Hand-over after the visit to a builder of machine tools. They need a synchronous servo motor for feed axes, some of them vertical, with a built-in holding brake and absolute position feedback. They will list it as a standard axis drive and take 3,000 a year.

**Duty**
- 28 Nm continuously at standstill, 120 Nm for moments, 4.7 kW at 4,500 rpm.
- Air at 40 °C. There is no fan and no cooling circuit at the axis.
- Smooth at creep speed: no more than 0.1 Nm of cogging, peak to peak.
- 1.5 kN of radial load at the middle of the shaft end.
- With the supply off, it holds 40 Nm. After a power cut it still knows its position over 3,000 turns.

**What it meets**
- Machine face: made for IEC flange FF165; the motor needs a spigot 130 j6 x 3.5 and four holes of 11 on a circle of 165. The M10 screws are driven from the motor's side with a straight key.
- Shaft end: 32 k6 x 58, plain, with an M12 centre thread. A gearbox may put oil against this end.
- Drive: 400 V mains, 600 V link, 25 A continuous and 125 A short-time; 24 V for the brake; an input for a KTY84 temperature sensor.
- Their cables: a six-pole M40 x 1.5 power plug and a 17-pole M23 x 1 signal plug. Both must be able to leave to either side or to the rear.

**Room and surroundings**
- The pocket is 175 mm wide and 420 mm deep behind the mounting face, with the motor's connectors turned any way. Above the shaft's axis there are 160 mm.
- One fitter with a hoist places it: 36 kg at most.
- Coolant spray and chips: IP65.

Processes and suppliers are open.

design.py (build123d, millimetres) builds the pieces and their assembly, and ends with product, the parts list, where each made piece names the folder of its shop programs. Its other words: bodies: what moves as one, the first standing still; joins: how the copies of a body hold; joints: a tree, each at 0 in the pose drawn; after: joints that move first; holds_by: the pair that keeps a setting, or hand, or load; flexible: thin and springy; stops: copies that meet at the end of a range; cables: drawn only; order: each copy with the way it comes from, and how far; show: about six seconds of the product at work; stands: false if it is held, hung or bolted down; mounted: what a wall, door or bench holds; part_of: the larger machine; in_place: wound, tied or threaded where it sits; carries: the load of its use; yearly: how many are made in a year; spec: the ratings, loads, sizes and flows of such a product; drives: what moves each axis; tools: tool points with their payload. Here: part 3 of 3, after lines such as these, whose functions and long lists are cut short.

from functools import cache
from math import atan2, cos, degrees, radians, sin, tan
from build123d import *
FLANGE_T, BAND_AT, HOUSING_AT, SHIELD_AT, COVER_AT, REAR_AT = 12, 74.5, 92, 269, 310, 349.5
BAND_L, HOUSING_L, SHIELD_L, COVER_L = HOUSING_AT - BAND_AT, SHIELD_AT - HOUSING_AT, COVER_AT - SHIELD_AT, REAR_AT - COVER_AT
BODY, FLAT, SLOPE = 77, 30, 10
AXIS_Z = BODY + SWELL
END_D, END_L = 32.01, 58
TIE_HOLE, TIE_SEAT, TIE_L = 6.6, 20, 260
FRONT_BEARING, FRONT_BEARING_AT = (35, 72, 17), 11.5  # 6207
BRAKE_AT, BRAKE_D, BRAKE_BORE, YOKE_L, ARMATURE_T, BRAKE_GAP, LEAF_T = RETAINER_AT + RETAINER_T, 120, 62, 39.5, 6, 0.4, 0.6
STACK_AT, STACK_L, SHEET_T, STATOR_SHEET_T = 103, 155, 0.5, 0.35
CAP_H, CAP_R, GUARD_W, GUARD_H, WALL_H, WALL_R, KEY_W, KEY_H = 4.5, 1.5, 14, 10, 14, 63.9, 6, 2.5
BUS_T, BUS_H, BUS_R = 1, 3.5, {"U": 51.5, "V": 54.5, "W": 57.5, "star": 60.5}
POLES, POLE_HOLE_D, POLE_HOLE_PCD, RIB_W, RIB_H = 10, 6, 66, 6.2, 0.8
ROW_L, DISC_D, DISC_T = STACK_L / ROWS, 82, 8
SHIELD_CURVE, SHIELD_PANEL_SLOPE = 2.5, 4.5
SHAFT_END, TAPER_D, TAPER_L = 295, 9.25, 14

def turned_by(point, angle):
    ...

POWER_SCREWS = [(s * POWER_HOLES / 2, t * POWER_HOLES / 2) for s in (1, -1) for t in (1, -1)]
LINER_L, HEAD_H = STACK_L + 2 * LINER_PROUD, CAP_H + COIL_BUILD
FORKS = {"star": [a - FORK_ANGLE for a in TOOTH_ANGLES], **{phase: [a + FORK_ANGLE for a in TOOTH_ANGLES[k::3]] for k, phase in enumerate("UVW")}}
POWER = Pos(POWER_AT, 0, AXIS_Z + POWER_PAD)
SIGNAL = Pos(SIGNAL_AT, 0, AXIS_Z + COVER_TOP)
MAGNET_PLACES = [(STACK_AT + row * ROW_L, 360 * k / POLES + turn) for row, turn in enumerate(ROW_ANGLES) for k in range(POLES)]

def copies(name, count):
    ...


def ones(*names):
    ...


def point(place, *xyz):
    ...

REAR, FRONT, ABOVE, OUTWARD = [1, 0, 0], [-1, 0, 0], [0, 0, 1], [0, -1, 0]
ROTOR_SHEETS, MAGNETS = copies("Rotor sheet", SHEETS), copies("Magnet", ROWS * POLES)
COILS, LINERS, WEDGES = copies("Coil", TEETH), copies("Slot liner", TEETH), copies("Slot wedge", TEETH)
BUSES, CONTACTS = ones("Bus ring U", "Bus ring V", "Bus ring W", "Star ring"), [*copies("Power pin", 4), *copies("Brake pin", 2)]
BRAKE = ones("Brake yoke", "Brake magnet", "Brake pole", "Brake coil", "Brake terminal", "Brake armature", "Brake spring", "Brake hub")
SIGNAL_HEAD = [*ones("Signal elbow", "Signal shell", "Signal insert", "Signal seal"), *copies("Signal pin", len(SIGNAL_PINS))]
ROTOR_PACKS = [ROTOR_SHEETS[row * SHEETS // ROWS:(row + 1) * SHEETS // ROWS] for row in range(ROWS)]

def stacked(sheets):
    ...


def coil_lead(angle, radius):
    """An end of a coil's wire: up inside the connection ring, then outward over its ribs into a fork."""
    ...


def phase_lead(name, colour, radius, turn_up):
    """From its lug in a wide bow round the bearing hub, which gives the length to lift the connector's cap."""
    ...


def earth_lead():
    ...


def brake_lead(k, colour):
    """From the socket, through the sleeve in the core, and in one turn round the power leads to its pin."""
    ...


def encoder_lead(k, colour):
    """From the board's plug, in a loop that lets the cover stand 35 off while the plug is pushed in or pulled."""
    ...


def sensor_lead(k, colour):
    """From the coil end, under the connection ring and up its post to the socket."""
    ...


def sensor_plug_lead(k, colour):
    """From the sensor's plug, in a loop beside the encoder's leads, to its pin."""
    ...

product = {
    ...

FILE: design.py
    "joins": [
        # the coated sheets are bonded as they are stacked; the stator's core is shrunk and bonded into the housing, the rotor's is pressed onto the shaft
        *[[a, b, "glue"] for stack in ROTOR_PACKS for a, b in zip(stack, stack[1:])],
        *[["Stator sheet-1", "Stator housing-1", how] for how in ("press", "glue")],
        *[[sheet, "Shaft-1", "press"] for sheet in ROTOR_SHEETS],
        *[[name, "Shaft-1", "press"] for name in (*copies("Balancing disc", 2), *ones("Seal sleeve", "Brake hub", "Front bearing inner ring", "Rear bearing inner ring"))],
        *[[name, ROTOR_SHEETS[int((k // POLES + 0.5) * ROW_L / SHEET_T)], "glue"] for k, name in enumerate(MAGNETS)],
        *[["Rotor band-1", name, "glue"] for name in MAGNETS[::POLES]],
        # the impregnating resin bonds the winding
        ["End insulator-1", "Stator sheet-1", "glue"], ["End insulator-2", "Stator sheet-1", "glue"], ["Connection ring-1", "End insulator-2", "glue"],
        *[[coil, "End insulator-2", "glue"] for coil in COILS], *[[coil, liner, "glue"] for coil, liner in zip(COILS, LINERS)],
        *[[wedge, liner, "glue"] for wedge, liner in zip(WEDGES, LINERS)],
        *[[bus, "Connection ring-1", "glue"] for bus in BUSES], ["Temperature sensor-1", COILS[1], "glue"], ["Brake sleeve-1", "Stator housing-1", "glue"],
        ["Brake terminal-1", "Brake yoke-1", "glue"], ["Brake socket-1", "End insulator-1", "glue"], ["Sensor socket-1", "Connection ring-1", "glue"],
        ["Sensor plug-1", "Sensor socket-1", "snap"], ["Encoder plug-1", "Encoder board-1", "snap"], *[[contact, "Power insert-1", "snap"] for contact in CONTACTS],
        # the magnets' adhesive also bonds both discs to the core
        ["Balancing disc-1", ROTOR_SHEETS[0], "glue"], ["Balancing disc-2", ROTOR_SHEETS[-1], "glue"],
        ["Circlip-1", "Shaft-1", "snap"], ["Shaft seal-1", "Front housing-1", "press"], ["Encoder coupling-1", "Rear shield-1", "clamp"],
        ["Dowel-1", "Band-1", "press"], ["Dowel-2", "Band-1", "press"], ["Dowel-3", "Rear shield-1", "press"],
        *[[rivet, "Rear shield-1", "press"] for rivet in copies("Plate rivet", 2)],
        ["Lead grommet-1", "Rear shield-1", "press"], ["Signal grommet-1", "Encoder cover-1", "press"],
        ["Red label-1", "Front housing-1", "glue"], ["Heat label-1", "Stator housing-1", "glue"],
    ],
    "joints": [
        {"name": "shaft", "type": "hinge", "on": "frame", "moves": "rotor", "at": [FRONT_BEARING_AT, 0, AXIS_Z], "axis": REAR, "after": {"brake": BRAKE_GAP}},
        {"name": "brake", "type": "slide", "on": "rotor", "moves": "armature", "at": [BRAKE_AT + YOKE_L, 0, AXIS_Z], "axis": REAR, "range": [0, BRAKE_GAP]},
        {"name": "power swivel", "type": "hinge", "on": "frame", "moves": "power head", "at": point(POWER, 0, 0, 8), "axis": ABOVE, "range": [-180, 90], "holds_by": ["Power sleeve-1", "Power elbow-1"]},
        # the connector itself turns 270 degrees; the rear shield stops it sooner
        {"name": "signal swivel", "type": "hinge", "on": "frame", "moves": "signal head", "at": point(SIGNAL, 0, 0, 4), "axis": ABOVE, "range": [-12, 192], "holds_by": ["Signal sleeve-1", "Signal elbow-1"]},
    ],
    "stops": [{"joint": "brake", "at": 0, "between": ["Brake armature-1", "Brake pole-1"]}, {"joint": "brake", "at": BRAKE_GAP, "between": ["Brake armature-1", "Brake spring-1"]}],
    "drives": [
        {"joint": "shaft", "by": ["Coil-1", "Magnet-1"], "rated": 28, "peak": 120, "speed": 4500 * 6, "brake": True},
        # the coil cancels the magnet's pull of 48 Nm / (0.35 x 0.046 m), and the flat spring lifts the armature in 0.1 s
        {"joint": "brake", "by": ["Brake coil-1", "Brake armature-1"], "with": "shaft", "rated": 3000, "peak": 3000, "speed": 4},
    ],
    "tools": [{"on": "Shaft-1", "at": [-END_L / 2, 0, AXIS_Z], "payload_kg": 150}],

    # Rails, all from the inverter in its cabinet:
    #   motor    three phases from a 600 V link, 22.4 A at stall, 110 A for moments: power pins U, V, W, 4 mm2, to the lugs of the bus rings, 3.5 mm2; five coils a phase lie in parallel between these and the star ring
    #   earth    power pin PE, 4 mm2, to the lug and screw in the rear shield
    #   brake    24 V, 1 A, from the inverter's brake relay and varistor: the two thin power pins, 0.34 mm2, through the sleeve in the core to the socket that the brake plugs into
    #   encoder  5 V, 105 mA, with sense, sine, cosine, clock and data: twelve signal pins, to the board's plug
    #   KTY84    2 mA from the inverter's temperature input: signal pins 8 and 9, through a plug under the cover
    # Fuses, current limit and the cut-out on the KTY84 are the inverter's. The stop button acts on it: it brakes, drops the 24 V and takes the torque off.
    # The coils' ends are laser-welded in the forks, and the phase leads welded on the lugs with tongs, in the open, before the resin covers them.
    # Leads are laced to the connection ring and crimped into their contacts; their insulation is ETFE, for class F.
    "cables": [
        phase_lead("U", "black", 49.8, -14), phase_lead("V", "brown", 54, -18), phase_lead("W", "grey", 58.5, -22), earth_lead(),
        brake_lead(0, "blue"), brake_lead(1, "red"),
        *[coil_lead(a, BUS_R[ring]) for ring, angles in FORKS.items() for a in angles],
        *[encoder_lead(k, colour) for k, colour in enumerate(("red", "blue", "white", "brown", "green", "yellow") * 2)],
        sensor_lead(0, "red"), sensor_lead(1, "white"), sensor_plug_lead(0, "red"), sensor_plug_lead(1, "white"),
    ],
    "order": [
        {"put": ["Stator housing-1"]},
        {"group": "stator", "steps": [
            {"put": ["Stator sheet-1"]},
            {"put": ["End insulator-1"], "from": FRONT, "travel": 15},
            {"put": ["End insulator-2"], "from": REAR, "travel": 15},
            {"put": LINERS, "from": REAR, "travel": LINER_L + WALL_H},
            {"put": COILS, "in_place": "wound"},
            {"put": WEDGES, "from": REAR, "travel": STACK_L + 2 * WALL_H},
            {"put": ["Temperature sensor-1"], "from": REAR, "travel": 10},
            {"put": ["Connection ring-1"], "from": REAR, "travel": 10},
            {"put": [*BUSES, "Sensor socket-1"], "from": REAR, "travel": 40},
            # the brake leads belong to the stator: they are laid in from above while the core is still bare
            {"put": ["Brake sleeve-1"], "from": ABOVE, "travel": 10},
            {"put": ["Brake socket-1"], "from": FRONT, "travel": 10}]},
        {"put": ["@stator"], "from": REAR, "travel": HOUSING_L + 15},
        {"group": "drive end", "steps": [
            {"put": ["Shaft-1"]},
            {"put": ["Balancing disc-1"], "from": REAR, "travel": 200},
            *[step for row, pack in enumerate(ROTOR_PACKS) for step in (
                {"group": f"pack {row + 1}", "steps": stacked(pack)}, {"put": [f"@pack {row + 1}"], "from": REAR, "travel": SHAFT_END - STACK_AT - row * ROW_L + 5})],
            *[{"put": [magnet], "from": [0, *turned_by((1, 0), angle)], "travel": 8} for magnet, (station, angle) in zip(MAGNETS, MAGNET_PLACES)],
            {"put": ["Balancing disc-2"], "from": REAR, "travel": 40},
            {"put": ["Rotor band-1"], "in_place": "wound"},
            {"put": ones("Rear bearing inner ring", "Rear bearing outer ring"), "from": REAR, "travel": 25},
            {"put": ["Brake shim-1"], "from": FRONT, "travel": 150},
            {"put": BRAKE, "from": FRONT, "travel": 150},
            {"put": ["Bearing retainer-1"], "from": FRONT, "travel": 100},
            {"put": ones("Front bearing inner ring", "Front bearing outer ring"), "from": FRONT, "travel": 90},
            {"put": ["Circlip-1"], "from": FRONT, "travel": 75},
            {"put": ["Seal sleeve-1"], "from": FRONT, "travel": 70},
            {"put": ["Front housing-1"], "from": FRONT, "travel": 135},
            {"put": copies("Sealing washer", 4), "from": FRONT, "travel": 70},
            {"put": copies("Brake screw", 4), "from": FRONT, "travel": 105},
            {"group": "band", "steps": [
                {"put": ["Band-1"]},
                {"put": ["Band O-ring-1", "Dowel-1"], "from": FRONT, "travel": 15},
                {"put": ["Band O-ring-2", "Dowel-2"], "from": REAR, "travel": 15}]},
            {"put": ["@band"], "from": REAR, "travel": 230}]},
        # the band's dowel clocks the joint, and the brake's plug enters its socket as it closes
        {"put": ["@drive end"], "from": FRONT, "travel": 215},
        {"group": "shield", "steps": [
            {"put": ["Rear shield-1"]},
            {"put": ["Shield O-ring-1", "Dowel-3", "Wave spring-1", "Earth lug-1"], "from": FRONT, "travel": 35},
            {"put": ["Bearing O-ring-1"], "from": FRONT, "travel": 25},
            {"put": ["Earth lock washer-1"], "from": FRONT, "travel": 35},
            {"put": ["Earth screw-1"], "from": FRONT, "travel": 40}]},
        # with the shield 50 off, the six leads and their crimped contacts are passed out through the open way under the connector
        {"put": ["@shield"], "from": REAR, "travel": 50},
        {"put": copies("Tie bolt", 8), "from": FRONT, "travel": TIE_L + 75},
        {"put": ["Shaft seal-1"], "from": FRONT, "travel": 70},
        {"put": ones("Encoder housing", "Encoder coupling", "Encoder shaft", "Encoder board"), "from": REAR, "travel": 35},
        {"put": ["Encoder screw-1"], "from": REAR, "travel": 70},
        {"put": ones("Lead grommet", "Power O-ring"), "from": ABOVE, "travel": 20},
        # the open elbow goes over the leads; their contacts snap into the insert above it, and then the cap closes
        {"put": ones("Power base", "Power sleeve", "Power elbow"), "from": ABOVE, "travel": 30},
        *[{"put": [screw], "path": [[0, 0, 12.3], [1.5 * x, 0, 0], [0, 0, 60]]} for screw, (x, y) in zip(copies("Power base screw", 4), POWER_SCREWS)],
        {"group": "power cap", "steps": [{"put": ones("Power cap", "Power shell", "Power insert")}, {"put": CONTACTS, "from": [0, 1, 0], "travel": 90}]},
        {"put": ["@power cap"], "from": ABOVE, "travel": 45},
        {"put": copies("Power cap screw", 3), "from": ABOVE, "travel": 30},
        {"put": ["Cover gasket-1"], "from": REAR, "travel": 35},
        # the wired signal connector goes onto the loose cover, its two plugs first; they are pushed home before the cover closes
        {"group": "cover", "steps": [
            {"put": ["Encoder cover-1"]},
            {"put": ["Signal grommet-1"], "path": [[0, 0, -25], [-35, 0, 0]]},
            {"put": ["Signal O-ring-1"], "from": ABOVE, "travel": 20},
            {"put": ["Signal base-1", "Signal sleeve-1", *SIGNAL_HEAD], "from": ABOVE, "travel": 30},
            {"put": copies("Signal base screw", 4), "from": ABOVE, "travel": 40}]},
        {"put": ["Sensor plug-1"], "from": REAR, "travel": 35},
        {"put": ["Encoder plug-1"], "from": ABOVE, "travel": 15},
        {"put": ["@cover"], "from": REAR, "travel": 35},
        {"put": copies("Cover screw", 4), "from": REAR, "travel": 50},
        {"put": ["Screw plug-1"], "from": [0, sin(radians(SLOPE)), cos(radians(SLOPE))], "travel": 20},
        {"put": ["Rating plate-1"], "from": OUTWARD, "travel": 15},
        {"put": copies("Plate rivet", 2), "from": [sin(radians(SHIELD_PANEL_SLOPE)), -cos(radians(SHIELD_PANEL_SLOPE)), 0], "travel": 15},
        {"put": ones("Red label", "Heat label"), "from": ABOVE, "travel": 15},
    ],
    "show": [
        {"move": {"power swivel": -90, "signal swivel": 90}, "seconds": 1},
        {"move": {"brake": BRAKE_GAP}, "seconds": 0.3},
        {"move": {"shaft": 1080}, "seconds": 2},
        {"move": {"shaft": 360}, "seconds": 1.5},
        {"move": {"brake": 0}, "seconds": 0.3},
        {"move": {"power swivel": 0, "signal swivel": 0}, "seconds": 1},
    ],
    "carries": [{"on": ["Shaft-1"], "newtons": 1500}],
    "stands": False, "mounted": ["Front housing-1"], "part_of": "machine-tool feed axis",
    # grams; watts: at the shaft, at rated speed
    "spec": {"size": [END_L + REAR_AT, 155, None], "grams": 32000, "volts": 400, "watts": 4700, "ip": 65,
             "mates": [["Front housing-1", "PCD 165"], ["Shaft-1", "M12"]], "loads": [{"joint": "shaft", "newton_metres": 120}]},
}
